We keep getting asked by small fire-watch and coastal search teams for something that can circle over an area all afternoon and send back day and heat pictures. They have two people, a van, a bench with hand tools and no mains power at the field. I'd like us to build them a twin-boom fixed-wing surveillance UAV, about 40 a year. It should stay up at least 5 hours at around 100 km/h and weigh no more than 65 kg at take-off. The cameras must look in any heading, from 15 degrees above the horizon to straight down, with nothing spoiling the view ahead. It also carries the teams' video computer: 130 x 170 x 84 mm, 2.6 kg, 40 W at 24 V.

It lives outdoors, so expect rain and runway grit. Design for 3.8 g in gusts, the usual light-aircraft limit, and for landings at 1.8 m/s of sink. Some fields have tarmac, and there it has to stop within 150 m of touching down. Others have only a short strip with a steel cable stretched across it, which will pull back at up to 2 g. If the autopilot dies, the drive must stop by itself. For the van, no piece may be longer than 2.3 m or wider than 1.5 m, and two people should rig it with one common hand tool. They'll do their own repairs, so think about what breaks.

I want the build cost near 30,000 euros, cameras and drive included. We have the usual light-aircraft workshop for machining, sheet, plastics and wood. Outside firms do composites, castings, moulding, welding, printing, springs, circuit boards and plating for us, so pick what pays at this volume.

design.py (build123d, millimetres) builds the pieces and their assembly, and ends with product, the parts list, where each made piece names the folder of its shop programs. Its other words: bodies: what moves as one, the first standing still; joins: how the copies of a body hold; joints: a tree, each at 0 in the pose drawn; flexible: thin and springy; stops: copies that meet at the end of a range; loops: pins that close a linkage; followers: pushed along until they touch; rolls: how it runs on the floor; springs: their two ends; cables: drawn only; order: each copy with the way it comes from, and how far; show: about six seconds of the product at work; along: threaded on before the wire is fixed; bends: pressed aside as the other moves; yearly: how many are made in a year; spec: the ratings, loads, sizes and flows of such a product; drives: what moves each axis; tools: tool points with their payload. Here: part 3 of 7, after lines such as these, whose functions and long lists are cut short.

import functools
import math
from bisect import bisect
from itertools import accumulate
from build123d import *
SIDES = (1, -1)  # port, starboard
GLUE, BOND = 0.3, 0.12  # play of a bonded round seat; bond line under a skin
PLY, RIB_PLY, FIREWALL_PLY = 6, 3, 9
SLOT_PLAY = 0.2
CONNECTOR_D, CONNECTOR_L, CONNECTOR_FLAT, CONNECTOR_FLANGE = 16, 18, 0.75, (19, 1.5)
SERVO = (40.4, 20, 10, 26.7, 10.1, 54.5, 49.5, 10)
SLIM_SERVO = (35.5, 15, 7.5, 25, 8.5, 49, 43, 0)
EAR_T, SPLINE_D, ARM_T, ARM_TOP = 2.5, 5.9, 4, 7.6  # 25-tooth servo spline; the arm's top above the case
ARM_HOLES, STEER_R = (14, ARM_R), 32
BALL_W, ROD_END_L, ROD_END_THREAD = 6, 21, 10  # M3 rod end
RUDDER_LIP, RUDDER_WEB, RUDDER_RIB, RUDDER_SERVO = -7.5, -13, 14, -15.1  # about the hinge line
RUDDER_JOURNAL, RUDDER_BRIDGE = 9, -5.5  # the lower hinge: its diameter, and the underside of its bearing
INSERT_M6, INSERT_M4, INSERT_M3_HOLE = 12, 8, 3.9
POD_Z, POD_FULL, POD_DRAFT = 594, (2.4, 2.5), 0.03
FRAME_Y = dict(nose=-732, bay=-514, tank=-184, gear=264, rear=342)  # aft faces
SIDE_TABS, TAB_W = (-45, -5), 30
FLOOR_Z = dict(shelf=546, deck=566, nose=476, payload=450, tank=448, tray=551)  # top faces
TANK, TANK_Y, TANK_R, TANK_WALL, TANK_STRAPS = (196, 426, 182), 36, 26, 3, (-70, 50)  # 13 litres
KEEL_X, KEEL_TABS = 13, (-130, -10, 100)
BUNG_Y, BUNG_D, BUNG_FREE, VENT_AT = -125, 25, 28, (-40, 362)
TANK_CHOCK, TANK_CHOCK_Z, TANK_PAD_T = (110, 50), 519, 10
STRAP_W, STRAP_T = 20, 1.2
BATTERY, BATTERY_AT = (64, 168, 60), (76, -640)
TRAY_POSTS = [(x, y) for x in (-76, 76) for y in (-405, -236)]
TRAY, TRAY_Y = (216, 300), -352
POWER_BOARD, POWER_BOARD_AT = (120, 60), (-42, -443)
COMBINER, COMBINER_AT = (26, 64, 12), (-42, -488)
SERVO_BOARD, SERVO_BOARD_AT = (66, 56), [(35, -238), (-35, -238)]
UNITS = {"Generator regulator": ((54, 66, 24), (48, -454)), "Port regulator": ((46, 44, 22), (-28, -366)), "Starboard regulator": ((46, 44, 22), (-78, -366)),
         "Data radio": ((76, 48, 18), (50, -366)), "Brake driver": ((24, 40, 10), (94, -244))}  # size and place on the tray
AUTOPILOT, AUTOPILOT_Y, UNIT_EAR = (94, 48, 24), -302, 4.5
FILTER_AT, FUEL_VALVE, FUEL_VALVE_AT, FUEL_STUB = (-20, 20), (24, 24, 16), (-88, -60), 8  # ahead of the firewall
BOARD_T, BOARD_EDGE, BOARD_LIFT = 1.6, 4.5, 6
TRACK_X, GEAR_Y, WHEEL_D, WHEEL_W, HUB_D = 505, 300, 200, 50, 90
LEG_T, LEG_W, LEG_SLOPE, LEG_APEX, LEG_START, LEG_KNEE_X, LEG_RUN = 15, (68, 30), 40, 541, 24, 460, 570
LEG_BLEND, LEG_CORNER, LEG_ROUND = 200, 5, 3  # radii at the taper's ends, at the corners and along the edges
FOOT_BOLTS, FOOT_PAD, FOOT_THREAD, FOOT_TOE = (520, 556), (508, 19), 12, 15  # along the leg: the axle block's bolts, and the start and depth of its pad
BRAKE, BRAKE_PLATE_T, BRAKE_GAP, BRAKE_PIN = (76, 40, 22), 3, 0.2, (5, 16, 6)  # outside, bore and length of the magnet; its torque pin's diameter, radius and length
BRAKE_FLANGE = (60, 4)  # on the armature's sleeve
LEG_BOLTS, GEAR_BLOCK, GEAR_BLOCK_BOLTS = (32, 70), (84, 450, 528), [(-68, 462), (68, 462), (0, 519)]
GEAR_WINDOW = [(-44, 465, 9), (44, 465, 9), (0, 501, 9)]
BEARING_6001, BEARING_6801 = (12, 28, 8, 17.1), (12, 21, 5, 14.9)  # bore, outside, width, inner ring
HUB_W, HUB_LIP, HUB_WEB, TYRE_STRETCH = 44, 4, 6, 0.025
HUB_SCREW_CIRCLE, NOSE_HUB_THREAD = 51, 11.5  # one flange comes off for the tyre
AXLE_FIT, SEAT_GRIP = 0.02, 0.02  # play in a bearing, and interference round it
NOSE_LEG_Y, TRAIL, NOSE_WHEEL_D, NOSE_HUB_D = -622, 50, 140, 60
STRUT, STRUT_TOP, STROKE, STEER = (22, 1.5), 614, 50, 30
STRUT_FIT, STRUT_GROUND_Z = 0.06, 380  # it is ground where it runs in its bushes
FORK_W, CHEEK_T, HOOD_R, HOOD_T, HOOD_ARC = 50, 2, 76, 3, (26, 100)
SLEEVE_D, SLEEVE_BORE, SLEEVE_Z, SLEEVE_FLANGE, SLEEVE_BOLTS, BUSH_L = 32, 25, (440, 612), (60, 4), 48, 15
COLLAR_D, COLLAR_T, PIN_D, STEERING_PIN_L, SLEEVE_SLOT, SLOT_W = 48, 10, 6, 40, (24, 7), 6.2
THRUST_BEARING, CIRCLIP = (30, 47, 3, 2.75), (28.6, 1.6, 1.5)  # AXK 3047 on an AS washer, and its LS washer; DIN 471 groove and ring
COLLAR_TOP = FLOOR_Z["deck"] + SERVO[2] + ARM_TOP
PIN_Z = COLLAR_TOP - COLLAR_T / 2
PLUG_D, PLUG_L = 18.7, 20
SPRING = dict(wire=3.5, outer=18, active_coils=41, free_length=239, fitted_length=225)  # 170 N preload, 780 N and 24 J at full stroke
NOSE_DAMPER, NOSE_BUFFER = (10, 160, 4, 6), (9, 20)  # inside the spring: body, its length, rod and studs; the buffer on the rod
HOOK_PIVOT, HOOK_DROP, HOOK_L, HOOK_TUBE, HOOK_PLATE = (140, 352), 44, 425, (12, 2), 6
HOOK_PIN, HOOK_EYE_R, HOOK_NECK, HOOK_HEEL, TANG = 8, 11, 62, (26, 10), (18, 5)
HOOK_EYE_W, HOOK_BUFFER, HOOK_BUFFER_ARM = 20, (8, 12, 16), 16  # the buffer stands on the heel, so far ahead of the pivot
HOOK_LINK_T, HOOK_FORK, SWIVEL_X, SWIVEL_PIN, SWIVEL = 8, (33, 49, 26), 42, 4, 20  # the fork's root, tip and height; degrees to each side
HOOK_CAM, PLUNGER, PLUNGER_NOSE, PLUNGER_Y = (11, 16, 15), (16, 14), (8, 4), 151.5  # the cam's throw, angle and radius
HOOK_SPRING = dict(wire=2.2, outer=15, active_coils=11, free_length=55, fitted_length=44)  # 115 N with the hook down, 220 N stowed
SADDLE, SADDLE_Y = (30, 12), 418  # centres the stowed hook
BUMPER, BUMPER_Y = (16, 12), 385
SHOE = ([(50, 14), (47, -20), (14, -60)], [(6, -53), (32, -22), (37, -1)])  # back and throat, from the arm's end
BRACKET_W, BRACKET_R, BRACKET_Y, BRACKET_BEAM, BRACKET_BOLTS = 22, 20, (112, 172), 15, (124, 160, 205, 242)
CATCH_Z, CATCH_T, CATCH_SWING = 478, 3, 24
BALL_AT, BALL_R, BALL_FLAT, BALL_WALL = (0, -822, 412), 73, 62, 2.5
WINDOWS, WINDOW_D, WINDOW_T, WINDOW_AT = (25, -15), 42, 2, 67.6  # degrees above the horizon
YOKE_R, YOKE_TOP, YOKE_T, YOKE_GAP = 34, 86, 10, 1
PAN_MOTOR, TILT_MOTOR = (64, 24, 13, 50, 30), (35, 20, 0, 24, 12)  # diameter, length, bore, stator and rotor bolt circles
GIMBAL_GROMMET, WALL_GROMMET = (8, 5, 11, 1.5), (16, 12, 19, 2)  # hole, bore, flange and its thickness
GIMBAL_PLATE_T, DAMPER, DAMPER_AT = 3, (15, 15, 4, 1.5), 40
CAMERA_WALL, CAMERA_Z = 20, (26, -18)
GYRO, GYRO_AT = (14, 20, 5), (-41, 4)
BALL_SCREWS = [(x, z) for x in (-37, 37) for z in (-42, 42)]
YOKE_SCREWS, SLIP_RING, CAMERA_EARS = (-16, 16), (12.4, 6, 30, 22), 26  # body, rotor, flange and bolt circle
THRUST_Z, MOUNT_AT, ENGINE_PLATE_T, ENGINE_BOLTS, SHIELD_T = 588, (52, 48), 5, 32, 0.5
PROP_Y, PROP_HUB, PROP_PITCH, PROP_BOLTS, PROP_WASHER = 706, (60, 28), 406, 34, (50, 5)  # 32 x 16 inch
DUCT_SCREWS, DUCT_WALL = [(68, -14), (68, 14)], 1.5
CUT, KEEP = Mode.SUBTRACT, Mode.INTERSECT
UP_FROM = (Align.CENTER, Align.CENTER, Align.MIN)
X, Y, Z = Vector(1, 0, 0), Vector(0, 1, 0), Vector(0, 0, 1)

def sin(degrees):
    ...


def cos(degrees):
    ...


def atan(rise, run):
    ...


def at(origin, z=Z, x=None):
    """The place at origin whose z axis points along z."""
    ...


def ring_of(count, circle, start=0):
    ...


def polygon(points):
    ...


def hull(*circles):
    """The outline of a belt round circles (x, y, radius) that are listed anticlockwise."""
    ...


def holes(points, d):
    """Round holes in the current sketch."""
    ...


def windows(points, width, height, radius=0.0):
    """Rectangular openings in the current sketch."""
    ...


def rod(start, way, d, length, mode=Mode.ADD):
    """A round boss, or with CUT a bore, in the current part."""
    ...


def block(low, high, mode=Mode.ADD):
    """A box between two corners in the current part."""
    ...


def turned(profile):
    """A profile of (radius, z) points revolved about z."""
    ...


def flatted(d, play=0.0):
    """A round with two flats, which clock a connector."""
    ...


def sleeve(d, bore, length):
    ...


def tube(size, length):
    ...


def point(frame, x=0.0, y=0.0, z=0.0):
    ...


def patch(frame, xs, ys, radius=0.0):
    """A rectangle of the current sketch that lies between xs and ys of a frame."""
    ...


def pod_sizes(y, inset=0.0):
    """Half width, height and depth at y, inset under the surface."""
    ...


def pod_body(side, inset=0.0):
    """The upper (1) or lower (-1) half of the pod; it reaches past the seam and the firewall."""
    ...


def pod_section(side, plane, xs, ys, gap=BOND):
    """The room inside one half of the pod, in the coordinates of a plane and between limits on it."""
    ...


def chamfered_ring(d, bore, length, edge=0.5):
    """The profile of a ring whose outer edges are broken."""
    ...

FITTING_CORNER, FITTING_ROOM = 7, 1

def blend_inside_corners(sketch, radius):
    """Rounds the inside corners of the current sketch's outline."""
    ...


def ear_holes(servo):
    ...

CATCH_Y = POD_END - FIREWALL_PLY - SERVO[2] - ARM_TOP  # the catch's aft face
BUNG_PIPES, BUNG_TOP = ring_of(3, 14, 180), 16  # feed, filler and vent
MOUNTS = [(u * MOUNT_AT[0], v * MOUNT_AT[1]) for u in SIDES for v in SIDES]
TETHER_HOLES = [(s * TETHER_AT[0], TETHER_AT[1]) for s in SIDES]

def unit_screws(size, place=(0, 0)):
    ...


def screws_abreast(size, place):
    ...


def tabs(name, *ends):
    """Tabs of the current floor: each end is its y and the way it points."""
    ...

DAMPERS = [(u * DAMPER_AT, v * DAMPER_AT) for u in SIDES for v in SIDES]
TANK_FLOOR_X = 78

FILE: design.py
def make_tank_floor():
    front, rear = FRAME_Y["tank"], FRAME_Y["gear"] - PLY
    with BuildPart() as floor:
        with BuildSketch():
            patch(Location(), (-TANK_FLOOR_X, TANK_FLOOR_X), (front, rear))
            tabs("tank", (front, -1), (rear, 1))
            holes([(0, y) for y in BRACKET_BOLTS], 5.5)
            windows([(s * (KEEL_X + PLY / 2), y) for s in SIDES for y in KEEL_TABS], PLY + SLOT_PLAY, TAB_W + SLOT_PLAY)
            windows([(s * 48, y) for s in SIDES for y in KEEL_TABS[:2]], 32, 72, 14)
        extrude(amount=PLY)
        with Locations(*[(0, y, PLY) for y in BRACKET_BOLTS]):
            CounterSinkHole(2.75, 5.7, counter_sink_angle=90)
    return floor.part


def make_keel():
    """Two of them make a beam of the tank floor and the tub, for the fuel's weight and the hook's pull."""
    top = FLOOR_Z["tank"] - PLY - POD_Z
    with BuildPart() as keel:
        with BuildSketch():
            add(pod_section(-1, Plane.YZ.offset(KEEL_X + PLY), (FRAME_Y["tank"], FRAME_Y["gear"] - PLY), (-200, top)))
            with Locations(*[(y, top) for y in KEEL_TABS]):
                Rectangle(TAB_W, 2 * PLY)
            windows([(y, top) for y in TANK_STRAPS], STRAP_W + 4, 6)
        extrude(amount=PLY)
    return keel.part


def board_holes(size, place=(0, 0)):
    return [(place[0] + u * (size[0] / 2 - BOARD_EDGE), place[1] + v * (size[1] / 2 - BOARD_EDGE)) for u in SIDES for v in SIDES]


BOARD_SCREWS = board_holes(POWER_BOARD, POWER_BOARD_AT) + [p for place in SERVO_BOARD_AT for p in board_holes(SERVO_BOARD, place)]
TRAY_UNIT_SCREWS = [p for size, place in UNITS.values() for p in unit_screws(size, place)] + screws_abreast(COMBINER, COMBINER_AT)


def make_avionics_tray():
    with BuildPart() as tray:
        with BuildSketch():
            with Locations((0, TRAY_Y)):
                RectangleRounded(*TRAY, 8)
            holes(TRAY_POSTS, 4.5)
            holes(BOARD_SCREWS + TRAY_UNIT_SCREWS, INSERT_M3_HOLE)
            windows([POWER_BOARD_AT], 84, 44, 12)
            windows([(s * 76, AUTOPILOT_Y) for s in SIDES], 34, 44, 12)
        extrude(amount=PLY)
    return tray.part


def board(size):
    with BuildPart() as bare:
        with BuildSketch():
            Rectangle(*size)
            holes(board_holes(size), 3.2)
        extrude(amount=BOARD_T)
    return bare.part


def make_power_board():
    return board(POWER_BOARD)


def make_servo_board():
    return board(SERVO_BOARD)


TANK_DRAFT = 1.5


def tank_body(inset=0.0):
    """The tank about its parting plane."""
    with BuildPart() as body:
        with BuildSketch():
            RectangleRounded(TANK[0] - 2 * inset, TANK[1] - 2 * inset, TANK_R + 8 - inset)
        extrude(amount=TANK[2] / 2 - inset, both=True, taper=TANK_DRAFT)
        fillet([e for e in body.edges() if abs(e.center().Z) > TANK[2] / 3], TANK_R - inset)
    return body.part


def make_fuel_tank():
    with BuildPart() as tank:
        add(tank_body())
        add(tank_body(TANK_WALL), mode=CUT)
        rod((0, BUNG_Y - TANK_Y, TANK[2] / 2), -Z, BUNG_D, 2 * TANK_WALL, CUT)
    return tank.part


def make_tank_chock():
    """The tank's rear stop; the gear block's bolt lies sunk in its hole."""
    with BuildPart() as chock:
        with BuildSketch():
            RectangleRounded(*TANK_CHOCK, 12)
            holes([(0, 0)], 18)
        extrude(amount=FIREWALL_PLY)
    return chock.part


def make_tank_pad():
    """Presses the tank against its chock."""
    with BuildPart() as pad:
        with BuildSketch():
            RectangleRounded(*TANK_CHOCK, 12)
        extrude(amount=TANK_PAD_T)
    return pad.part


# ---------------------------------------------------------------- main gear

LEG_WAY, LEG_UP = Vector(cos(LEG_SLOPE), 0, -sin(LEG_SLOPE)), Vector(sin(LEG_SLOPE), 0, cos(LEG_SLOPE))
LEG_TOP = Vector(0, 0, LEG_APEX) + LEG_WAY * LEG_START / cos(LEG_SLOPE)  # on the leg's middle plane
LEG_TAPER = (LEG_BOLTS[1] + 10, LEG_RUN - 100)
LEG_FRAME = at(LEG_TOP - LEG_UP * LEG_T / 2, LEG_UP, LEG_WAY)  # the port leg's underside, at its top


def make_main_leg():
    """Lies with its underside on z = 0, along the grain of the plate.

    57 kg sinking at 2.1 m/s put 1550 N on each leg: 350 MPa at the outer bolt, and 84 of travel with the tyre's, where the propeller clears by 124 in an 8 degree flare.
    """
    wide, narrow = LEG_W[0] / 2, LEG_W[1] / 2
    with BuildPart() as leg:
        with BuildSketch() as outline:
            edge = [(0, wide), (LEG_TAPER[0], wide), (LEG_TAPER[1], narrow), (LEG_RUN, narrow)]
            add(polygon(edge + [(x, -y) for x, y in edge[::-1]]))
            fillet(outline.vertices().filter_by_position(Axis.X, *LEG_TAPER), LEG_BLEND)
            fillet(outline.vertices().group_by(Axis.X)[0] + outline.vertices().group_by(Axis.X)[-1], LEG_CORNER)
            holes([(x, 0) for x in LEG_BOLTS], 9)
            holes([(x, 0) for x in FOOT_BOLTS], 6.6)
        extrude(amount=LEG_T)
        fillet([edge for side in leg.faces().filter_by(Axis.Z) for edge in side.outer_wire().edges()], LEG_ROUND)
    return leg.part


FOOT_SEATS = [(Vector(p.X, p.Z, LEG_W[1] / 2), Vector(-LEG_UP.X, -LEG_UP.Z, 0)) for p in (point(LEG_FRAME, x) for x in FOOT_BOLTS)]
AXLE_SEAT = Vector(LEG_KNEE_X + LEG_T / 2, WHEEL_D / 2, LEG_W[1] / 2)


def make_axle_block():
    """Drawn as (x, z). Bolted under a leg's foot, it holds the axle level and takes the brake's torque."""
    slope, inner, toe = math.tan(math.radians(LEG_SLOPE)), AXLE_SEAT.X - LEG_T, AXLE_SEAT.Y - FOOT_TOE
    top, under = (point(LEG_FRAME, FOOT_PAD[0], 0, -depth) for depth in (0, FOOT_PAD[1]))
    with BuildPart() as foot:
        with BuildSketch() as outline:
            add(polygon([(top.X, top.Z), (under.X, under.Z), (inner, under.Z - (inner - under.X) * slope), (inner, toe), (AXLE_SEAT.X, toe), (AXLE_SEAT.X, top.Z - (AXLE_SEAT.X - top.X) * slope)]))
            blend_inside_corners(outline, FITTING_CORNER)
        extrude(amount=LEG_W[1])
        for seat, way in FOOT_SEATS:
            rod(seat, way, 6, FOOT_THREAD, CUT)
        rod(AXLE_SEAT, -X, BEARING_6001[0], LEG_T, CUT)
        rod(AXLE_SEAT + Y * BRAKE_PIN[1], -X, BRAKE_PIN[0] + 0.1, BRAKE_PIN[2] + 1, CUT)
    return foot.part


GEAR_BLOCK_L = FRAME_Y["rear"] - PLY - FRAME_Y["gear"]
LEG_SEATS = [(Vector(s * p.X, p.Z, GEAR_BLOCK_L / 2), Vector(-s * LEG_UP.X, -LEG_UP.Z, 0)) for s in SIDES for p in (point(LEG_FRAME, x) for x in LEG_BOLTS)]
LEG_THREADS, GEAR_THREAD = (18, 16), 20


def make_gear_block():
    """Drawn as (x, z); a leg lies on each slope."""
    half, low, high = GEAR_BLOCK
    slope, apex = math.tan(math.radians(LEG_SLOPE)), LEG_APEX - LEG_T / 2 / cos(LEG_SLOPE)
    side = [(half, low), (half, apex - half * slope), ((apex - high) / slope, high)]
    with BuildPart() as gear:
        with BuildSketch():
            add(polygon(side + [(-x, z) for x, z in side[::-1]]))
            add(hull(*GEAR_WINDOW), mode=CUT)
        extrude(amount=GEAR_BLOCK_L)
        for (seat, way), depth in zip(LEG_SEATS, LEG_THREADS * 2):
            rod(seat, way, 8, depth, CUT)
        for x, z in GEAR_BLOCK_BOLTS:
            rod((x, z, 0), Z, 8, GEAR_THREAD, CUT)
            rod((x, z, GEAR_BLOCK_L), -Z, 8, GEAR_THREAD, CUT)
    return gear.part


HUB_BORE, HUB_BOSS, HUB_RIM, HUB_SCREWS = 24, 36, 3, ring_of(4, HUB_SCREW_CIRCLE)


def hub_profile(d):
    """Outside and inside of a wheel hub, for two 6001 bearings; the tyre slides on from the end of the loose flange."""
    half, seat, deep = HUB_W / 2, (BEARING_6001[1] - SEAT_GRIP) / 2, HUB_W / 2 - BEARING_6001[2]
    boss, face_z, lip = HUB_BOSS / 2, half - HUB_LIP, d / 2 + HUB_LIP
    outside = [(boss - 0.5, half), (boss, half - 0.5), (boss, face_z), (d / 2 - 1.5, face_z), (d / 2, face_z - 4), (d / 2, -face_z), (lip, -face_z), (lip, 0.5 - half), (lip - 0.5, -half)]
    inside = [(HUB_BORE / 2, deep), (seat, deep), (seat, half - 0.5), (seat + 0.5, half)]
    return outside + [(r, -z) for r, z in inside[::-1]] + inside


def wheel_hub(d, screw_hole, depth):
    with BuildPart() as hub:
        add(turned(hub_profile(d)))
        for x, y in HUB_SCREWS:
            rod((x, y, HUB_W / 2 - HUB_LIP), -Z, screw_hole, depth, CUT)
    return hub.part

def hub_flange(d):
    with BuildPart() as flange:
        add(sleeve(d + 2 * HUB_LIP, HUB_BOSS + GLUE, HUB_LIP))
        with Locations(*[(x, y, HUB_LIP) for x, y in HUB_SCREWS]):
            CounterSinkHole(1.7, 3.4, counter_sink_angle=90)
    return flange.part


def make_main_hub_flange():
    return hub_flange(HUB_D)


def make_nose_hub_flange():
    return hub_flange(NOSE_HUB_D)


def make_main_hub():
    with BuildPart() as hub:
        add(wheel_hub(HUB_D, 3.2, HUB_WEB))
        with BuildSketch(Plane.XY.offset(-HUB_W / 2)):
            Circle(HUB_D / 2 - HUB_RIM)
            Circle(HUB_BOSS / 2, mode=CUT)
        extrude(amount=HUB_W - HUB_LIP - HUB_WEB, mode=CUT)
    return hub.part


def make_nose_hub():
    return wheel_hub(NOSE_HUB_D, 3, NOSE_HUB_THREAD)


SPACER_D, SPACER_BORE = 16, 12.2
AXLE_COLLAR_L = TRACK_X - HUB_W / 2 - LEG_KNEE_X - LEG_T / 2
BRAKE_WEB = AXLE_COLLAR_L + HUB_W - HUB_LIP - HUB_WEB  # from the axle block to the hub's web
AXLE_R, AXLE_HEAD_Z, AXLE_THREAD = (BEARING_6001[0] - AXLE_FIT) / 2, AXLE_COLLAR_L + HUB_W, (-11, -32)
MAIN_AXLE_PROFILE = [(0, AXLE_THREAD[1]), (4, AXLE_THREAD[1]), (5, AXLE_THREAD[1] + 1), (5, AXLE_THREAD[0] - 3), (3.9, AXLE_THREAD[0] - 3), (3.9, AXLE_THREAD[0]),
                     (AXLE_R - 0.5, AXLE_THREAD[0]), (AXLE_R, AXLE_THREAD[0] + 0.5), (AXLE_R, AXLE_HEAD_Z), (8.5, AXLE_HEAD_Z), (8.5, AXLE_HEAD_Z + 4), (0, AXLE_HEAD_Z + 4)]
AXLE_FLATS, AXLE_FLAT_L = 14, 3
SPACER_PROFILES = {name: chamfered_ring(SPACER_D, SPACER_BORE, length, 0.3) for name, length in
                   dict(bearings=HUB_W - 2 * BEARING_6001[2], main=AXLE_COLLAR_L - BRAKE_PLATE_T, nose=(FORK_W - HUB_W) / 2).items()}
NOSE_AXLE_THREAD = 13


def make_main_axle():
    with BuildPart() as axle:
        add(turned(MAIN_AXLE_PROFILE))
        for side in SIDES:  # spanner flats
            block((side * (AXLE_FLATS / 2 + 2) - 2, -10, AXLE_HEAD_Z + 4 - AXLE_FLAT_L), (side * (AXLE_FLATS / 2 + 2) + 2, 10, AXLE_HEAD_Z + 5), CUT)
    return axle.part


def make_bearing_spacer():
    return turned(SPACER_PROFILES["bearings"])


def make_main_axle_collar():
    return turned(SPACER_PROFILES["main"])


def make_nose_axle_collar():
    return turned(SPACER_PROFILES["nose"])


NOSE_AXLE_PROFILE = chamfered_ring(2 * AXLE_R, 0, FORK_W)


def make_nose_axle():
    with BuildPart() as axle:
        add(turned(NOSE_AXLE_PROFILE))
        rod((0, 0, 0), Z, 6, NOSE_AXLE_THREAD, CUT)
        rod((0, 0, FORK_W), -Z, 6, NOSE_AXLE_THREAD, CUT)
    return axle.part


# ---------------------------------------------------------------- nose gear

HOOD_OUT = HOOD_R + HOOD_T
STRUT_MITRE = math.degrees(math.asin(TRAIL / HOOD_OUT))
STRUT_FOOT = NOSE_WHEEL_D / 2 + HOOD_OUT * cos(STRUT_MITRE)
SEAT_PIN_Z = PIN_Z - PLUG_L - SPRING["fitted_length"]
STRUT_SLOT = (PIN_Z - STROKE + (SLOT_W - PIN_D) / 2 - STRUT_FOOT, PIN_Z - (SLOT_W - PIN_D) / 2 - STRUT_FOOT)  # centres of its ends
DRAIN_D, DRAIN_ANGLE = 5, 90 - STRUT_MITRE  # under the strut


def make_nose_strut():
    with BuildPart() as strut:
        add(Pos(0, 0, -STRUT[0]) * tube(STRUT, STRUT_TOP - STRUT_FOOT + STRUT[0]))
        split(bisect_by=Plane((0, 0, 0), z_dir=(-sin(STRUT_MITRE), 0, cos(STRUT_MITRE))))
        add(Pos(0, 0, STRUT_GROUND_Z - STRUT_FOOT) * sleeve(STRUT[0] + 1, STRUT[0] - STRUT_FIT, STRUT_TOP), mode=CUT)
        extrude(Plane.YZ * hull(*[(0, z, SLOT_W / 2) for z in STRUT_SLOT]), amount=STRUT[0], both=True, mode=CUT)
        rod((-STRUT[0], 0, SEAT_PIN_Z - STRUT_FOOT), X, PIN_D, 2 * STRUT[0], CUT)
    return strut.part


def make_fork_hood():
    with BuildPart() as hood:
        with BuildSketch(Plane.XZ.rotated((0, 0, HOOD_ARC[0]))):
            patch(Location(), (HOOD_R, HOOD_OUT), (0, FORK_W))
        revolve(axis=Axis.Z, revolution_arc=HOOD_ARC[1] - HOOD_ARC[0])
        rod(Z * FORK_W / 2, (cos(DRAIN_ANGLE), sin(DRAIN_ANGLE), 0), DRAIN_D, 2 * HOOD_OUT, CUT)
    return hood.part


def make_fork_cheek():
    lip, tail = ((HOOD_OUT * cos(a), HOOD_OUT * sin(a)) for a in HOOD_ARC)
    with BuildPart() as cheek:
        with BuildSketch():
            with BuildLine():
                RadiusArc(lip, tail, -HOOD_OUT)
                Polyline(tail, (0, 0), lip)
            make_face()
            add(hull((0, 0, 20), *[((HOOD_OUT - 4) * cos(a), (HOOD_OUT - 4) * sin(a), 3.5) for a in HOOD_ARC]))
            holes([(0, 0)], 6.6)
        extrude(amount=CHEEK_T)
    return cheek.part


PLUG_PROFILE = chamfered_ring(PLUG_D, 0, PLUG_L)


def make_spring_plug():
    """Screwed on each end of the damper, the two keep the spring preloaded; the free thread takes a setting rod."""
    with BuildPart() as plug:
        add(turned(PLUG_PROFILE))
        rod((-PLUG_D, 0, PLUG_L / 2), X, PIN_D, 2 * PLUG_D, CUT)
        rod((0, 0, 0), Z, NOSE_DAMPER[2], PLUG_L, CUT)
    return plug.part


def coil(spring):
    return sleeve(spring["outer"], spring["outer"] - 2 * spring["wire"], spring["fitted_length"])


def make_nose_spring():
    return coil(SPRING)


SLEEVE_ENDS = [z - FLOOR_Z["deck"] for z in SLEEVE_Z]  # about the flange's underside
SLEEVE_STEP, SLEEVE_SLOT_Z = COLLAR_TOP - 0.3 - FLOOR_Z["deck"], PIN_Z + (SLEEVE_SLOT[1] - SLOT_W) / 2 - FLOOR_Z["deck"]  # the loaded pin runs 0.9 under the slot's edge
CIRCLIP_Z = COLLAR_TOP + sum(THRUST_BEARING[2:])
GROOVE_TOP, NECK_R = CIRCLIP_Z + CIRCLIP[2] - FLOOR_Z["deck"], (THRUST_BEARING[0] - 2 * AXLE_FIT) / 2
SLEEVE_PROFILE = [(SLEEVE_BORE / 2, SLEEVE_ENDS[0]), (SLEEVE_D / 2 - 1, SLEEVE_ENDS[0]), (SLEEVE_D / 2, SLEEVE_ENDS[0] + 1), (SLEEVE_D / 2, 0), (SLEEVE_FLANGE[0] / 2, 0),
                  (SLEEVE_FLANGE[0] / 2, SLEEVE_FLANGE[1]), (SLEEVE_D / 2, SLEEVE_FLANGE[1]), (SLEEVE_D / 2, SLEEVE_STEP), (NECK_R, SLEEVE_STEP),
                  (NECK_R, SLEEVE_ENDS[1] - 1), (NECK_R - 1, SLEEVE_ENDS[1]), (SLEEVE_BORE / 2, SLEEVE_ENDS[1])]


def make_nose_sleeve():
    with BuildPart() as guide:
        add(turned(SLEEVE_PROFILE))
        with BuildSketch(Plane.XZ):
            with Locations((0, SLEEVE_SLOT_Z)):
                SlotOverall(*SLEEVE_SLOT)
        extrude(amount=SLEEVE_D, both=True, mode=CUT)
        add(Pos(0, 0, GROOVE_TOP - CIRCLIP[1]) * sleeve(SLEEVE_D, *CIRCLIP[:2]), mode=CUT)
        for x, y in ring_of(4, SLEEVE_BOLTS, 45):
            rod((x, y, 0), Z, 4.5, SLEEVE_FLANGE[1], CUT)
    return guide.part


def make_steering_collar():
    with BuildPart() as collar:
        with BuildSketch():
            add(hull((0, 0, COLLAR_D / 2), (STEER_R, 0, 6)))
            holes([(0, 0)], SLEEVE_D + 0.15)
            holes([(STEER_R, 0)], 3)
        extrude(amount=COLLAR_T)
        rod((0, -COLLAR_D, COLLAR_T / 2), Y, PIN_D, 2 * COLLAR_D, CUT)
    return collar.part


# ---------------------------------------------------------------- arresting hook: X along the arm

HOOK_FRAME = at((0, *HOOK_PIVOT), X, (0, cos(HOOK_DROP), -sin(HOOK_DROP)))
HEEL_STOP_Z = HOOK_PIVOT[1] + HOOK_HEEL[1] / 2 + HOOK_BUFFER[2]
HOOK_SLOT = HOOK_LINK_T + 0.5
SWIVEL_FRAME = HOOK_FRAME * at(X * SWIVEL_X, Y, X)
PLUNGER_Z = HOOK_PIVOT[1] + HOOK_CAM[0] * sin(HOOK_CAM[1] - HOOK_DROP) + HOOK_CAM[2]  # its nose on the cam
PLUNGER_L, PLUNGER_R = PLUNGER[1] + PLUNGER_NOSE[1], (PLUNGER[0] - 0.1) / 2
PLUNGER_PROFILE = [(0, 0), (PLUNGER_NOSE[0] / 2 - 0.5, 0), (PLUNGER_NOSE[0] / 2, 0.5), (PLUNGER_NOSE[0] / 2, PLUNGER_NOSE[1]), (PLUNGER_R - 0.5, PLUNGER_NOSE[1]),
                   (PLUNGER_R, PLUNGER_NOSE[1] + 0.5), (PLUNGER_R, PLUNGER_L - 0.5), (PLUNGER_R - 0.5, PLUNGER_L), (0, PLUNGER_L)]
HOOK_SPRING_TOP = PLUNGER_Z + PLUNGER_L + HOOK_SPRING["fitted_length"]
belly = lambda y: Vector(0, y, POD_Z - pod_sizes(y)[2])
BUMPER_FRAME = at(belly(BUMPER_Y) - Z * BOND / 2, X.cross(belly(BUMPER_Y + 8) - belly(BUMPER_Y - 8)), X)
BUMPER_TOUCH = point(BUMPER_FRAME, 0, BUMPER[0] / 2 - 1.3, -BUMPER[1]) - Vector(0, *HOOK_PIVOT)
HOOK_RISE = atan(BUMPER_TOUCH.Z, BUMPER_TOUCH.Y) - math.degrees(math.asin(HOOK_TUBE[0] / 2 / BUMPER_TOUCH.length))  # stowed, above the horizon
CATCH_R = round(CATCH_Z - HOOK_PIVOT[1] - (CATCH_Y - CATCH_T - HOOK_PIVOT[0]) * math.tan(math.radians(HOOK_RISE)) + HOOK_TUBE[0] / 2 + 1)


def make_hook_arm():
    return tube(HOOK_TUBE, HOOK_L - HOOK_NECK)


def make_hook_link():
    """Swings on the bracket's pin, and carries the arm's swivel in its fork. The plunger on its cam holds the hook down, and damps it by friction."""
    (reach, heel), (throw, angle, radius), (root, tip, high) = HOOK_HEEL, HOOK_CAM, HOOK_FORK
    with BuildPart() as link:
        with BuildSketch():
            Circle(HOOK_EYE_R)
            patch(Rot(0, 0, HOOK_DROP), (-reach, 0), (-heel / 2, heel / 2), 2)
            with Locations((throw * cos(angle), throw * sin(angle))):
                Circle(radius)
            patch(Location(), (throw, tip), (-high / 2, high / 2), 2)
            windows([(tip, 0)], 2 * (tip - root), HOOK_PLATE + 0.5)
            holes([(0, 0)], HOOK_PIN + 0.2)
        extrude(amount=HOOK_LINK_T)
        rod((SWIVEL_X, high / 2, HOOK_LINK_T / 2), -Y, SWIVEL_PIN, high, CUT)
    return link.part


def make_hook_eye():
    """About the swivel; its square tail meets the fork's root at each end of the swing."""
    tail, neck = (SWIVEL_X - HOOK_FORK[0]) * cos(SWIVEL) - HOOK_LINK_T / 2 * sin(SWIVEL), HOOK_NECK - SWIVEL_X
    with BuildPart() as eye:
        with BuildSketch():
            patch(Location(), (-tail, neck), (-HOOK_EYE_W / 2, HOOK_EYE_W / 2), 1)
            patch(Pos(neck, 0), (-1, TANG[0]), (-TANG[1] / 2, TANG[1] / 2))
            holes([(0, 0)], SWIVEL_PIN + 0.2)
        extrude(amount=HOOK_PLATE)
    return eye.part


def make_hook_buffer():
    """Polyurethane of 90 Shore A, bonded under the roof of the bracket's slot. The falling hook's heel squeezes it, and swings up to 17 degrees past its rest."""
    with BuildPart() as buffer:
        Box(*HOOK_BUFFER, align=UP_FROM)
    return buffer.part


def make_hook_plunger():
    return turned(PLUNGER_PROFILE)


def make_hook_spring():
    return coil(HOOK_SPRING)


def make_hook_saddle():
    z = round(HOOK_PIVOT[1] + (SADDLE_Y - HOOK_PIVOT[0]) * math.tan(math.radians(HOOK_RISE))) - POD_Z
    half, gap = SADDLE[0] / 2, HOOK_TUBE[0] / 2 + 1
    side = [(half, z + 24), (half, z - 5), (gap + 4, z - 5), (gap, z - 1), (gap, z + 9)]
    with BuildPart() as saddle:
        extrude(Plane.XZ.offset(-SADDLE_Y) * polygon(side + [(-x, v) for x, v in side[::-1]]), amount=SADDLE[1] / 2, both=True)
        add(Pos(0, 0, -BOND) * pod_body(-1), mode=CUT)
    return saddle.part


def make_hook_shoe():
    half = HOOK_TUBE[0] / 2
    with BuildPart() as shoe:
        with BuildSketch() as outline:
            with BuildLine():
                back, throat = ThreePointArc(*SHOE[0]), ThreePointArc(*SHOE[1])
                Line(back @ 1, throat @ 0)
                Polyline(throat @ 1, (0, -half), (0, half), back @ 0)
            make_face()
            fillet(outline.vertices().sort_by_distance((*SHOE[1][2], 0))[0], 4)  # the cable's seat
            patch(Location(), (-TANG[0], 1), (-TANG[1] / 2, TANG[1] / 2))
        extrude(amount=HOOK_PLATE)
    return shoe.part


BRACKET_TOP, BRACKET_THREAD = FLOOR_Z["tank"] - PLY, 11


def make_hook_bracket():
    """Drawn as (y, z). The pull of the cable presses its end on the gear frame."""
    under = BRACKET_TOP - BRACKET_BEAM
    with BuildPart() as bracket:
        with BuildSketch() as outline:
            add(hull((*HOOK_PIVOT, BRACKET_R), (BRACKET_Y[1] - 5, under + 7, 5), (BRACKET_Y[0] + 3, BRACKET_TOP - 3, 3)))
            patch(Location(), (BRACKET_Y[0] + 3, FRAME_Y["gear"] - PLY), (under + 2, BRACKET_TOP))
            blend_inside_corners(outline, FITTING_CORNER)
            holes([HOOK_PIVOT], HOOK_PIN)
        extrude(amount=BRACKET_W)
        block((BRACKET_Y[0], HOOK_PIVOT[1] - 2 * BRACKET_R, (BRACKET_W - HOOK_SLOT) / 2), (BRACKET_Y[1], HEEL_STOP_Z, (BRACKET_W + HOOK_SLOT) / 2), CUT)
        add(at((PLUNGER_Y, HOOK_SPRING_TOP, BRACKET_W / 2), Y) * turned([(0, -100), (PLUNGER[0] / 2, -100), (PLUNGER[0] / 2, 0), (0, 0.3 * PLUNGER[0])]), mode=CUT)
        for y in BRACKET_BOLTS:
            rod((y, BRACKET_TOP, BRACKET_W / 2), -Y, 5, BRACKET_THREAD if y < BRACKET_Y[1] else BRACKET_BEAM - 2, CUT)
    return bracket.part


def make_hook_catch():
    with BuildPart() as catch:
        with BuildSketch() as outline:
            add(polygon([(-7, -6), (7, -6), (9, -28), (23, -48), (23, -CATCH_R - 7), (-12, -CATCH_R - 5), (-12, -CATCH_R), (12, -CATCH_R), (12, -52), (-7, -32)]))
            fillet(outline.vertices(), 2)
            holes([(0, -r) for r in ARM_HOLES], 3.2)
        extrude(amount=CATCH_T)
    return catch.part


# ---------------------------------------------------------------- camera ball, about its centre

ARM_X = BALL_FLAT + YOKE_GAP
YOKE_UNDER = YOKE_TOP - YOKE_T
TILT_WALL_X = ARM_X - TILT_MOTOR[1]
LEAD_GROOVE = 4


def yoke_part(side):
    """One arm, cut from the ball's sphere and the drum above it."""
    with BuildPart() as arm:
        Sphere(BALL_R)
        Cylinder(BALL_R, YOKE_TOP, align=UP_FROM)
        extrude(Plane.YZ.offset(side * ARM_X) * hull((0, 0, YOKE_R), (0, 2 * YOKE_TOP, YOKE_R)), amount=side * BALL_R, mode=KEEP)
    return arm.part


def make_gimbal_yoke():
    with BuildPart() as yoke:
        rod(Z * YOKE_UNDER, Z, 2 * BALL_R, YOKE_T)
        block((-BALL_R - 1, -BALL_R, 0), (-ARM_X, BALL_R, YOKE_TOP), CUT)
        add(yoke_part(1))
        for y, z in ring_of(4, TILT_MOTOR[3], 45):
            rod((ARM_X, y, z), X, 3.3, 10, CUT)
            rod((ARM_X + 3, y, z), X, 6.5, 10, CUT)
        for x, y in ring_of(4, PAN_MOTOR[4], 45):
            rod((x, y, YOKE_TOP), -Z, 3.3, YOKE_T, CUT)
            rod((x, y, YOKE_TOP - 3), -Z, 6.5, YOKE_T, CUT)
        for y in YOKE_SCREWS:
            rod((-ARM_X, y, YOKE_TOP - YOKE_T / 2), X, 2.3, 10, CUT)
        rod(Z * YOKE_TOP, -Z, SLIP_RING[1] + SLOT_PLAY, YOKE_T, CUT)
        block((-ARM_X, -LEAD_GROOVE / 2, YOKE_UNDER), (ARM_X + LEAD_GROOVE, LEAD_GROOVE / 2, YOKE_UNDER + LEAD_GROOVE), CUT)
        block((ARM_X, -LEAD_GROOVE / 2, 8), (ARM_X + LEAD_GROOVE, LEAD_GROOVE / 2, YOKE_UNDER), CUT)
    return yoke.part


STUB_COLLAR, STUB_BORE, STUB_SEAT, STUB_GROOVE = 14.5, 8, 2.5, 8
STUB_R, STUB_L = (BEARING_6801[0] - AXLE_FIT) / 2, BEARING_6801[2]
STUB_PROFILE = [(STUB_BORE / 2, STUB_L), (STUB_R - 0.3, STUB_L), (STUB_R, STUB_L - 0.3), (STUB_R, 0), (STUB_COLLAR / 2, 0),
                (STUB_COLLAR / 2, -YOKE_GAP - STUB_SEAT), (STUB_BORE / 2, -YOKE_GAP - STUB_SEAT)]


def make_tilt_stub():
    """Carries the 6801 bearing; the cameras' leads pass through it."""
    return turned(STUB_PROFILE)


def make_gimbal_yoke_arm():
    with BuildPart() as arm:
        add(yoke_part(-1))
        rod(-X * ARM_X, -X, STUB_COLLAR + SLOT_PLAY, STUB_SEAT, CUT)
        rod(-X * ARM_X, -X, STUB_BORE + 1, STUB_GROOVE, CUT)
        block((-ARM_X - STUB_GROOVE, -LEAD_GROOVE / 2, 0), (-ARM_X, LEAD_GROOVE / 2, YOKE_UNDER + LEAD_GROOVE), CUT)
        for y in YOKE_SCREWS:
            rod((-ARM_X, y, YOKE_TOP - YOKE_T / 2), -X, 3.2, 10, CUT)
            rod((-ARM_X - 3, y, YOKE_TOP - YOKE_T / 2), -X, 6.5, 10, CUT)
    return arm.part


def ball_body(inset=0.0):
    with BuildPart() as ball:
        Sphere(BALL_R - inset, rotation=(0, 90, 0))
        Box(2 * (BALL_FLAT - inset), 2 * BALL_R, 2 * BALL_R, mode=KEEP)
    return ball.part


def ball_half(way):
    """The front (-1) or rear (1) half of the shell, with its screw bosses."""
    with BuildPart() as half:
        add(ball_body())
        with BuildPart(mode=CUT):
            add(ball_body(BALL_WALL))
            for x, z in BALL_SCREWS:
                rod((x, -BALL_R, z), Y, 10, 2 * BALL_R, CUT)
        block((-BALL_R, min(0, way * BALL_R), -BALL_R), (BALL_R, max(0, way * BALL_R), BALL_R), KEEP)
        rod(X * TILT_WALL_X, X, TILT_MOTOR[0] + 1.2, BALL_R, CUT)
    return half.part


CAMERA_SCREWS = [(s * CAMERA_EARS, z) for z in CAMERA_Z for s in SIDES] + unit_screws(GYRO, GYRO_AT)
CUP_D = 25
CUP_PROFILE = chamfered_ring(CUP_D, BEARING_6801[1] - SEAT_GRIP / 2, BEARING_6801[2], 0.3)


def make_tilt_bearing_cup():
    return turned(CUP_PROFILE)


def make_ball_chassis():
    with BuildPart() as walls:
        extrude(Plane.YZ.offset(TILT_WALL_X) * hull((0, 0, 19), (BALL_R, 0, 24)), amount=-4)
        block((-BALL_R, CAMERA_WALL, -BALL_R), (TILT_WALL_X - 1, CAMERA_WALL + 6, CAMERA_Z[0] + 14))
        add(ball_body(BALL_WALL / 2), mode=KEEP)
    with BuildPart() as chassis:
        add(ball_half(1))
        add(walls.part)
        rod(-X * BALL_FLAT, X, 30, BEARING_6801[2] + 3)
        rod(-X * BALL_FLAT, X, CUP_D + SLOT_PLAY, BEARING_6801[2], CUT)
        rod(-X * BALL_FLAT, X, 18.5, 12, CUT)
        for y, z in ring_of(4, TILT_MOTOR[4], 45):
            rod((TILT_WALL_X, y, z), -X, 3.3, 4, CUT)
        for x, z in CAMERA_SCREWS:
            rod((x, CAMERA_WALL, z), Y, 2.3, 6, CUT)
        for x, z in BALL_SCREWS:
            rod((x, 0, z), Y, 2.3, 12, CUT)
            rod((x, 12, z), Y, 6.2, BALL_R, CUT)
    return chassis.part


def window_way(angle):
    return Vector(0, -cos(angle), sin(angle))


def make_ball_cover():
    with BuildPart() as seats:
        for angle in WINDOWS:
            rod(window_way(angle) * (WINDOW_AT - 2.5), window_way(angle), WINDOW_D + 3, 10)
        add(ball_body(BALL_WALL / 2), mode=KEEP)
    with BuildPart() as cover:
        add(ball_half(-1))
        add(seats.part)
        rod(-X * BALL_FLAT, X, 30.6, 10, CUT)
        for angle in WINDOWS:
            rod(window_way(angle) * WINDOW_AT, window_way(angle), WINDOW_D + GLUE, 10, CUT)
            rod(window_way(angle) * (WINDOW_AT - 5), window_way(angle), WINDOW_D - 4, 10, CUT)
        for x, z in BALL_SCREWS:
            rod((x, 0, z), -Y, 3.2, 4, CUT)
            rod((x, -3, z), -Y, 6.2, BALL_R, CUT)
    return cover.part


def make_gimbal_plate():
    with BuildPart() as plate:
        with BuildSketch():
            RectangleRounded(2 * DAMPER_AT + 18, 2 * DAMPER_AT + 18, 9)
            holes(DAMPERS, 4.5)
            holes(ring_of(4, PAN_MOTOR[3]), 3.4)
            holes(ring_of(2, SLIP_RING[3], 45), 3)
            holes([(0, 0)], PAN_MOTOR[2])
            holes([(0, DAMPER_AT)], GIMBAL_GROMMET[0])
        extrude(amount=GIMBAL_PLATE_T)
    return plate.part


# ---------------------------------------------------------------- engine mounting

ENGINE_SCREWS = [(u * ENGINE_BOLTS, v * ENGINE_BOLTS) for u in SIDES for v in SIDES]


def make_engine_plate():
    with BuildPart() as plate:
        with BuildSketch():
            side = [(MOUNT_AT[0], -MOUNT_AT[1], 13), (DUCT_SCREWS[0][0], DUCT_SCREWS[0][1], 8), (DUCT_SCREWS[1][0], DUCT_SCREWS[1][1], 8), (*MOUNT_AT, 13)]
            add(hull(*side, *[(-x, -y, r) for x, y, r in side]))
            holes(MOUNTS + ENGINE_SCREWS, 6.6)
            holes([(s * x, y) for s in SIDES for x, y in DUCT_SCREWS], 4)
            holes([(0, 0)], 60)
            holes(TETHER_HOLES, 5)
        extrude(amount=ENGINE_PLATE_T)
    return plate.part


DUCT_ROWS = [(-18, 138, 186, 32), (2, 100, 178, 39), (22, 82, 150, 42)]  # y from the engine's face, inner and outer edge, half height


def make_cooling_duct():
    """Scoops air from beside the pod on to a cylinder."""
    def passage(inset):
        return [Plane.XZ.offset(-y) * hull(*[(x, z, 12 - inset) for x, z in ((inner + 12 + inset, 12 - half), (outer - 12, 12 - half), (outer - 12, half - 12), (inner + 12 + inset, half - 12))])
                for y, inner, outer, half in DUCT_ROWS]
    with BuildPart() as duct:
        loft(passage(0), ruled=True)
        block((DUCT_SCREWS[0][0] - 8, 0, -22), (DUCT_ROWS[1][1] + 10, 3, 22))
        loft(passage(DUCT_WALL), ruled=True, mode=CUT)
        for x, z in DUCT_SCREWS:
            rod((x, 0, z), Y, 4.5, 3, CUT)
    return duct.part


def make_propeller_washer():
    with BuildPart() as washer:
        with BuildSketch():
            Circle(PROP_WASHER[0] / 2)
            holes(ring_of(6, PROP_BOLTS), 5.5)
            holes([(0, 0)], 10.5)
        extrude(amount=PROP_WASHER[1])
    return washer.part


# ---------------------------------------------------------------- standard parts

HEADS = {"ISO4762": {3: (5.5, 3), 4: (7, 4), 5: (8.5, 5), 6: (10, 6), 8: (13, 8)}, "ISO7380": {3: (5.7, 1.65), 4: (7.6, 2.2), 6: (10.5, 3.3), 8: (14, 4.4)},
         "ISO10642": {3: (6.72, 1.86), 5: (11.2, 3.1)}, "TAPPING": {2.9: (5.5, 2.4)}}
KEYS = {2.9: 1.8, 3: 2, 4: 2.5, 5: 3, 6: 4, 8: 6}
NUTS = {"ISO4032": {3: (5.5, 2.4)}, "ISO10511": {3: (5.5, 4), 4: (7, 5), 10: (16, 11.4)}}
WASHERS = {3: (7, 3.2, 0.5), 4: (9, 4.3, 0.8), 6: (12, 6.4, 1.6), 8: (16, 8.4, 1.6), 10: (20, 10.5, 2)}


def hexagon(flats, low, high, mode=Mode.ADD):
    """A hexagonal prism along z in the current part."""
    extrude(Pos(0, 0, low) * polygon(ring_of(6, flats / cos(30))), amount=high - low, mode=mode)


def screw(kind, d, length):
    across, high = HEADS[kind][d]
    r, shank = across / 2, [(0, -length), (0.4 * d, -length), (d / 2, 0.1 * d - length)]
    head = {"ISO4762": [(d / 2, 0), (r, 0), (r, 0.9 * high), (0.9 * r, high), (0, high)], "ISO10642": [(d / 2, -high), (r, 0), (0, 0)]}
    dome = [(d / 2, 0), (r, 0), (r, 0.15 * high), (0.88 * r, 0.45 * high), (0.68 * r, 0.76 * high), (0.44 * r, high), (0, high)]
    top = 0 if kind == "ISO10642" else high
    with BuildPart() as part:
        add(turned(shank + head.get(kind, dome)))
        hexagon(KEYS[d], top - 0.55 * high, top, CUT)
    return part.part


def set_screw(d, length):
    with BuildPart() as part:
        add(turned([(0, -length), (0.38 * d, -length), (d / 2, 0.12 * d - length), (d / 2, 0), (0, 0)]))
        hexagon(d / 2, -d, 0, CUT)
    return part.part


def nut(d, flats, high):
    with BuildPart() as part:
        hexagon(flats, 0, high)
        rod((0, 0, 0), Z, d, high, CUT)
    return part.part


@functools.cache
def standard(designation):
    """A screw, nut, washer, pin, rod, insert or foot by its designation."""
    kind, size = designation.split()
    d, *length = (float(n) for n in size.lstrip("M").split("x"))
    if kind in HEADS:
        return screw(kind, d, *length)
    if kind in NUTS:
        return nut(d, *NUTS[kind][d])
    if kind == "ISO7089":
        return sleeve(*WASHERS[d])
    profile = {"ISO2338": lambda n: chamfered_ring(d, 0, n, d / 10), "ROD": lambda n: [(0, 0), (0, -n), (d / 2, -n), (d / 2, 0)],
               "INSERT": lambda n: [(d / 2, 0), (d / 2, -n), (d / 2 + 0.5, -n), (d / 2 + 0.5, 0)], "FOOT": lambda n: [(0, 0), (0, -n), (d / 2 - 1.3, -n), (d / 2, 0)]}
    return set_screw(d, *length) if kind == "ISO4026" else turned(profile[kind](*length))


@functools.cache
def spring_pin(d, length):
    """ISO 8752, as it sits in its drilled hole."""
    wall, taper = {4: (0.8, 0.75), 6: (1.2, 1.3), 8: (1.5, 1.8)}[d]
    with BuildPart() as pin:
        with Locations((0, 0, -length / 2)):
            Cylinder(d / 2, length)
            chamfer(pin.edges().filter_by(GeomType.CIRCLE), taper, wall / 2)
            Cylinder(d / 2 - wall, length, mode=CUT)
        with Locations((0, -d / 2, -length / 2)):
            Box(0.12 * d, d, length, mode=CUT)
    return pin.part


@functools.cache
def inner_ring(bearing):
    return sleeve(bearing[3], bearing[0], bearing[2])


@functools.cache
def outer_ring(bearing):
    return sleeve(bearing[1], bearing[3] + 0.6, bearing[2])


# ---------------------------------------------------------------- bought units

@functools.cache
def servo_case(servo):
    """The ears' underside lies on z = 0, and the shaft on the z axis."""
    length, width, above, below, near, over = servo[:6]
    with BuildPart() as case:
        with BuildSketch(Plane.XY.offset(-below)):
            patch(Location(), (near - length, near), (-width / 2, width / 2), 1.5)
        extrude(amount=below + above)
        with BuildSketch():
            patch(Pos(near - length / 2, 0), (-over / 2, over / 2), (1 - width / 2, width / 2 - 1), 1.5)
            holes(ear_holes(servo), 3.4)
        extrude(amount=EAR_T)
        rod(Z * above, Z, 13, 1.6)
        rod(Z * (above - 4), Z, SPLINE_D + 0.1, 6, CUT)
    return case.part


SPLINE_TOP = 5.4


@functools.cache
def servo_output(servo, reach=0):
    """The output shaft, with an arm of that reach along x."""
    above, top = servo[2], servo[2] + ARM_TOP
    with BuildPart() as output:
        rod(Z * (above - 4), Z, SPLINE_D, SPLINE_TOP + 4)
        if reach:
            extrude(Pos(0, 0, top) * hull((0, 0, 5), (reach, 0, 4)), amount=-ARM_T)
            rod(Z * top, -Z, 5.6, 1, CUT)
            for r in ARM_HOLES:
                rod((r, 0, top), -Z, 3, ARM_T, CUT)
    return output.part


def servo_saver():
    """The steering servo's output: its arm is held by a ring spring, which gives way before the gears do."""
    top = SERVO[2] + ARM_TOP
    with BuildPart() as saver:
        add(servo_output(SERVO))
        extrude(Pos(0, 0, top) * hull((0, 0, 8), (STEER_R, 0, 4)), amount=-ARM_T)
        rod(Z * top, Z, 20, 9)
        rod((STEER_R, 0, top), -Z, 3, ARM_T, CUT)
    return saver.part


def coupling_arm():
    """Bonded in a rudder's foot: its hub is the journal of the lower hinge, and takes the servo's spline."""
    top = ARM_T - RUDDER_SERVO
    with BuildPart() as arm:
        extrude(Pos(0, 0, top) * hull((0, 0, 5), (ARM_HOLES[0], 0, 4)), amount=-ARM_T)
        rod(Z * top, -Z, RUDDER_JOURNAL, top - SLIM_SERVO[2] - 1.8)
        rod(Z * (SLIM_SERVO[2] + SPLINE_TOP), -Z, SPLINE_D, SPLINE_TOP, CUT)
    return arm.part


@functools.cache
def wood_insert():
    """Pressed in from the back of the plywood, so that its screw draws the flange against the wood."""
    return turned([(1.5, -0.3), (1.8, -0.3), (2, -0.8), (2, -PLY), (4, -PLY), (4, -PLY - 0.8), (1.5, -PLY - 0.8)])


def circlip():
    """DIN 471, as it sits in its groove."""
    with BuildPart() as ring:
        with BuildSketch():
            with Locations((0.6, 0)):
                Circle(CIRCLIP[0] / 2 + 2.9)
            patch(Pos(-CIRCLIP[0] / 2, 0), (-5, 3), (-7, 7), 2)
            holes([(0, 0)], CIRCLIP[0])
            holes([(-CIRCLIP[0] / 2 - 2.2, s * 4.4) for s in SIDES], 2)
            windows([(-CIRCLIP[0] / 2, 0)], 14, 4)
        extrude(amount=CIRCLIP[2])
    return ring.part


def damper_body():
    d, length, stem, stud = NOSE_DAMPER
    with BuildPart() as body:
        rod((0, 0, 0), Z, d, length)
        rod((0, 0, 0), -Z, stem, stud)
        rod(Z * length, -Z, stem + 0.1, STROKE + 20, CUT)
    return body.part


def damper_rod():
    _, length, stem, stud = NOSE_DAMPER
    with BuildPart() as part:
        rod(Z * (length - 15), Z, stem, SPRING["fitted_length"] + stud - length + 15)
    return part.part


ROD_END_BALL = 7.94


@functools.cache
def rod_end_eye():
    """The ball's bore lies along z, and the shank along x."""
    with BuildPart() as eye:
        Cylinder(6, 4.5)
        rod(X * 5, X, 4.4, 4)
        rod(X * 9, X, 6.4, ROD_END_L - 9)
        Sphere(ROD_END_BALL / 2 + 0.03, mode=CUT)
        rod(X * ROD_END_L, -X, 3, ROD_END_THREAD, CUT)
    return eye.part


@functools.cache
def rod_end_ball():
    with BuildPart() as ball:
        Sphere(ROD_END_BALL / 2)
        Box(ROD_END_BALL + 1, ROD_END_BALL + 1, BALL_W, mode=KEEP)
        Cylinder(1.5, BALL_W, mode=CUT)
    return ball.part


@functools.cache
def connector_socket():
    """Its flange lies on z = 0 and its body below."""
    flange, top = CONNECTOR_FLANGE
    with BuildPart() as socket:
        extrude(flatted(CONNECTOR_D), amount=CONNECTOR_L, dir=-Z)
        rod((0, 0, 0), Z, flange, top)
        add(turned([(0, top), (0, -7), (5.6, -7), (5.6, top - 1), (6.6, top)]), mode=CUT)
        block((0, -1.1, -7), (6.5, 1.1, top), CUT)
    return socket.part


@functools.cache
def connector_plug():
    top = CONNECTOR_FLANGE[1]
    with BuildPart() as plug:
        extrude(Pos(0, 0, top) * flatted(CONNECTOR_D), amount=CONNECTOR_L - top, dir=Z)
        add(turned([(0, top), (0, -6), (4.9, -6), (5.4, -5.5), (5.4, top)]))
        block((0, -0.9, -4), (6.2, 0.9, top))
    return plug.part


@functools.cache
def brake_magnet():
    """Its back plate is clamped on the axle, and its pin stands in the axle block."""
    d, bore, length = BRAKE
    with BuildPart() as magnet:
        add(turned([(SPACER_BORE / 2, 0), (d / 2 - 8, 0), (d / 2, 8), (d / 2, length), (bore / 2, length), (bore / 2, BRAKE_PLATE_T), (SPACER_BORE / 2, BRAKE_PLATE_T)]))
        rod(X * BRAKE_PIN[1], -Z, BRAKE_PIN[0], BRAKE_PIN[2])
    return magnet.part


@functools.cache
def brake_armature():
    """The disc hangs by a leaf spring on a flanged sleeve; the hub's boss centres it, and the hub's four screws draw it against the web."""
    d, bore, length = BRAKE
    front, seat, rim, back = length + BRAKE_GAP, (HUB_BOSS + SLOT_PLAY) / 2, BRAKE_FLANGE[0] / 2, BRAKE_WEB - BRAKE_FLANGE[1]
    with BuildPart() as armature:
        add(turned([(seat, front), (d / 2, front), (d / 2, front + BRAKE_PLATE_T), (bore / 2, front + BRAKE_PLATE_T), (bore / 2, back), (rim, back), (rim, BRAKE_WEB),
                    (seat + 0.5, BRAKE_WEB), (seat, BRAKE_WEB - 0.5)]))
        for x, y in HUB_SCREWS:
            rod((x, y, back), Z, 3, BRAKE_FLANGE[1], CUT)
    return armature.part


def tyre(d, width, hub, shoulder):
    bore, lip = (r * (1 - TYRE_STRETCH) for r in (hub / 2, hub / 2 + HUB_LIP))
    seat = [(lip + 4, width / 2), (lip, HUB_W / 2), (lip, HUB_W / 2 - HUB_LIP), (bore, HUB_W / 2 - HUB_LIP)]
    with BuildPart() as part:
        with BuildSketch(Plane.XZ) as section:
            add(polygon([(d / 2, width / 2)] + seat + [(r, -z) for r, z in seat[::-1]] + [(d / 2, -width / 2)]))
            fillet(section.vertices().group_by(Axis.X)[-1], shoulder)
        revolve(axis=Axis.Z)
    return part.part


@functools.cache
def mount_plate(mount):
    d, _, thread, t = mount
    return turned([(thread / 2, 0), (d / 2, 0), (d / 2, t), (0.8 * thread, t), (0.8 * thread, thread), (thread / 2, thread)])


@functools.cache
def mount_rubber(mount):
    d, high, thread, t = mount
    end = [(d / 2, t), (0.8 * thread, t), (0.8 * thread, thread), (0, thread)]
    return turned(end + [(r, high - z) for r, z in end[::-1]])


def grommet(size, panel):
    """The panel lies on z = 0."""
    hole, bore, flange, t = size
    end = [(hole / 2, 0), (flange / 2, 0), (flange / 2, -t / 2), (flange / 2 - t / 2, -t), (bore / 2 + t / 2, -t), (bore / 2, -t / 2)]
    return turned(end + [(r, panel - z) for r, z in end[::-1]])


def wall_bush():
    """A grommet with one flange, which is bonded into the bulkhead."""
    hole, bore, flange, t = WALL_GROMMET
    return turned([(bore / 2, 0), (hole / 2, 0), (hole / 2, PLY), (flange / 2, PLY), (flange / 2, PLY + t), (bore / 2, PLY + t)])


UNIT_EAR_T = 2


def unit(size, columns=(0,)):
    """An electronic unit with screw ears at both ends, and a keyed socket on top or, if it is tall, at each end."""
    with BuildPart() as case:
        with BuildSketch():
            RectangleRounded(size[0], size[1], 3)
        extrude(amount=size[2])
        with BuildSketch():
            for x in columns:
                patch(Pos(x, 0), (-6, 6), (-size[1] / 2 - 2 * UNIT_EAR, size[1] / 2 + 2 * UNIT_EAR), 3)
                holes(unit_screws(size, (x, 0)), 3.2)
        extrude(amount=UNIT_EAR_T)
        tall = size[2] > size[0] / 2
        faces = [at((0, s * size[1] / 2, size[2] - 26), s * Y, X) for s in SIDES] if tall else [Pos(0, 0, size[2])]
        for place in faces:
            extrude(place * polygon([(-10, -4), (10, -4), (10, 2), (8, 4), (-10, 4)]), amount=-6, mode=CUT)
    return case.part

def autopilot():
    with BuildPart() as case:
        with BuildSketch():
            RectangleRounded(*AUTOPILOT[:2], 5)
        extrude(amount=AUTOPILOT[2])
        with BuildSketch(Plane.XY.offset(AUTOPILOT[2])):
            with GridLocations(30, 24, 3, 2):
                Rectangle(18, 7)
        extrude(amount=-6, mode=CUT)
    return case.part


def brick(size, radius=0.0):
    with BuildPart() as part:
        Box(*size, align=UP_FROM)
        if radius:
            fillet(part.edges().filter_by(Axis.Y), radius)
    return part.part


BATTERY_R = 3


def strap(*corners):
    """A closed strap round the circles (x, z, radius), about its middle."""
    with BuildPart() as loop:
        with BuildSketch(Plane.XZ):
            add(hull(*[(x, z, r + STRAP_T) for x, z, r in corners]))
            add(hull(*corners), mode=CUT)
        extrude(amount=STRAP_W / 2, both=True)
    return loop.part


def both_sides(*corners):
    return [*corners, *[(-x, z, r) for x, z, r in corners[::-1]]]


def battery_strap():
    return strap(*both_sides((BATTERY[0] / 2 - 1, 1 - PLY, 1), (BATTERY[0] / 2 - BATTERY_R, BATTERY[2] - BATTERY_R, BATTERY_R)))


def tank_strap():
    """Its buckle lies on top of the tank."""
    x = TANK[0] / 2 - TANK_R
    with BuildPart() as lashing:
        add(strap(*both_sides((TANK_FLOOR_X - 0.1, 0.1 - PLY, 0.15), (x, TANK_R, TANK_R), (x, TANK[2] - TANK_R, TANK_R))))
        block((-14, -STRAP_W / 2 - 3, TANK[2] + STRAP_T / 2), (14, STRAP_W / 2 + 3, TANK[2] + 7))
    return lashing.part


def tank_bung():
    with BuildPart() as bung:
        add(turned([(0, -10), (BUNG_D / 2 - 1, -10), (BUNG_FREE / 2, -5), (BUNG_FREE / 2, 0), (17, 0), (17, 4), (0, 4)]))
        for (x, y), bore in zip(BUNG_PIPES, (3, 5, 3)):
            rod((x, y, 4), Z, bore + 1.5, BUNG_TOP - 4)
            rod((x, y, -10), Z, bore, BUNG_TOP + 10, CUT)
    return bung.part


FILLER_L, VALVE_INLET, VALVE_OUTLET, VALVE_COIL = 16, 22, 20, (20, 24)


def filler_valve():
    """Opens only while the pump's nozzle is in it."""
    return turned([(4, -2.5), (9, -2.5), (10, -1.5), (10, 0), (6, 0), (6, 8), (3, 8), (3, FILLER_L - 4), (3.4, FILLER_L - 4), (2.9, FILLER_L), (2.4, FILLER_L), (2.4, 5), (4, 5)])


def fuel_valve():
    """Its outlet passes through the firewall."""
    middle = FUEL_VALVE[2] / 2
    with BuildPart() as valve:
        Box(*FUEL_VALVE, align=UP_FROM)
        with BuildSketch():
            RectangleRounded(FUEL_VALVE[0] + 4 * UNIT_EAR, 12, 3)
            holes(screws_abreast(FUEL_VALVE, (0, 0)), 3.2)
        extrude(amount=UNIT_EAR_T)
        rod(Z * FUEL_VALVE[2], Z, *VALVE_COIL)
        rod((0, 0, 0), -Z, FUEL_STUB, FIREWALL_PLY + 2)
        for d, mode in ((5, Mode.ADD), (3, CUT)):
            rod(Z * middle, Y, d, VALVE_INLET, mode)
            rod(Z * (middle + 2), -Z, d, VALVE_OUTLET + middle + 2, mode)
    return valve.part


def gyro():
    with BuildPart() as case:
        Box(*GYRO, align=UP_FROM)
        with BuildSketch():
            RectangleRounded(10, GYRO[1] + 4 * UNIT_EAR, 3)
            holes(unit_screws(GYRO), 3.2)
        extrude(amount=UNIT_EAR_T)
    return case.part


VENT_L = 16


def vent_nipple():
    """Ends clear of the belly."""
    return turned([(1.5, -8), (3, -8), (3, 2), (6, 2), (6, 4), (2, 4), (2, VENT_L - 4), (2.4, VENT_L - 4), (1.9, VENT_L), (1.5, VENT_L)])


FILTER_OFF, FILTER_L = (14, 8), 52


def fuel_filter():
    """In its clip, whose screw stands at the origin."""
    x, z = FILTER_OFF
    with BuildPart() as part:
        rod((-x, -16, z), Y, 2 * z, 32)
        rod((-x, -FILTER_L / 2, z), Y, 5, FILTER_L)
        block((-x, -5, 0), (5, 5, UNIT_EAR_T))
        rod((0, 0, 0), Z, 3.2, UNIT_EAR_T, CUT)
        rod((-x, -FILTER_L / 2, z), Y, 3, FILTER_L, CUT)
    return part.part


TRAY_POST_L = FLOOR_Z["tray"] - PLY - FLOOR_Z["payload"]


def tray_post():
    with BuildPart() as post:
        hexagon(8, 0, TRAY_POST_L)
        rod((0, 0, 0), Z, 4, 10, CUT)
        rod(Z * TRAY_POST_L, -Z, 4, 10, CUT)
    return post.part


SWITCH_CASE, SWITCH_PIVOT, SWITCH_TILT = (29, 17.5, 20), 7.8, 11


def switch_case():
    with BuildPart() as case:
        Box(*SWITCH_CASE, align=(Align.CENTER, Align.CENTER, Align.MAX))
        rod((0, 0, 0), Z, 12, 12)
        rod(Z * 4, Z, 7.2, 8, CUT)
        for x in (-9.5, 0):
            block((x - 0.4, -3.15, -SWITCH_CASE[2] - 8), (x + 0.4, 3.15, -SWITCH_CASE[2]))
    return case.part


def switch_lever():
    with BuildPart() as lever:
        Sphere(3.55)
        Box(8, 8, 6.4, mode=KEEP)
        Cone(1.6, 2, 27, align=UP_FROM)
    return lever.part


AERIAL_SPIGOT, AERIAL_SCREW = 20, 10
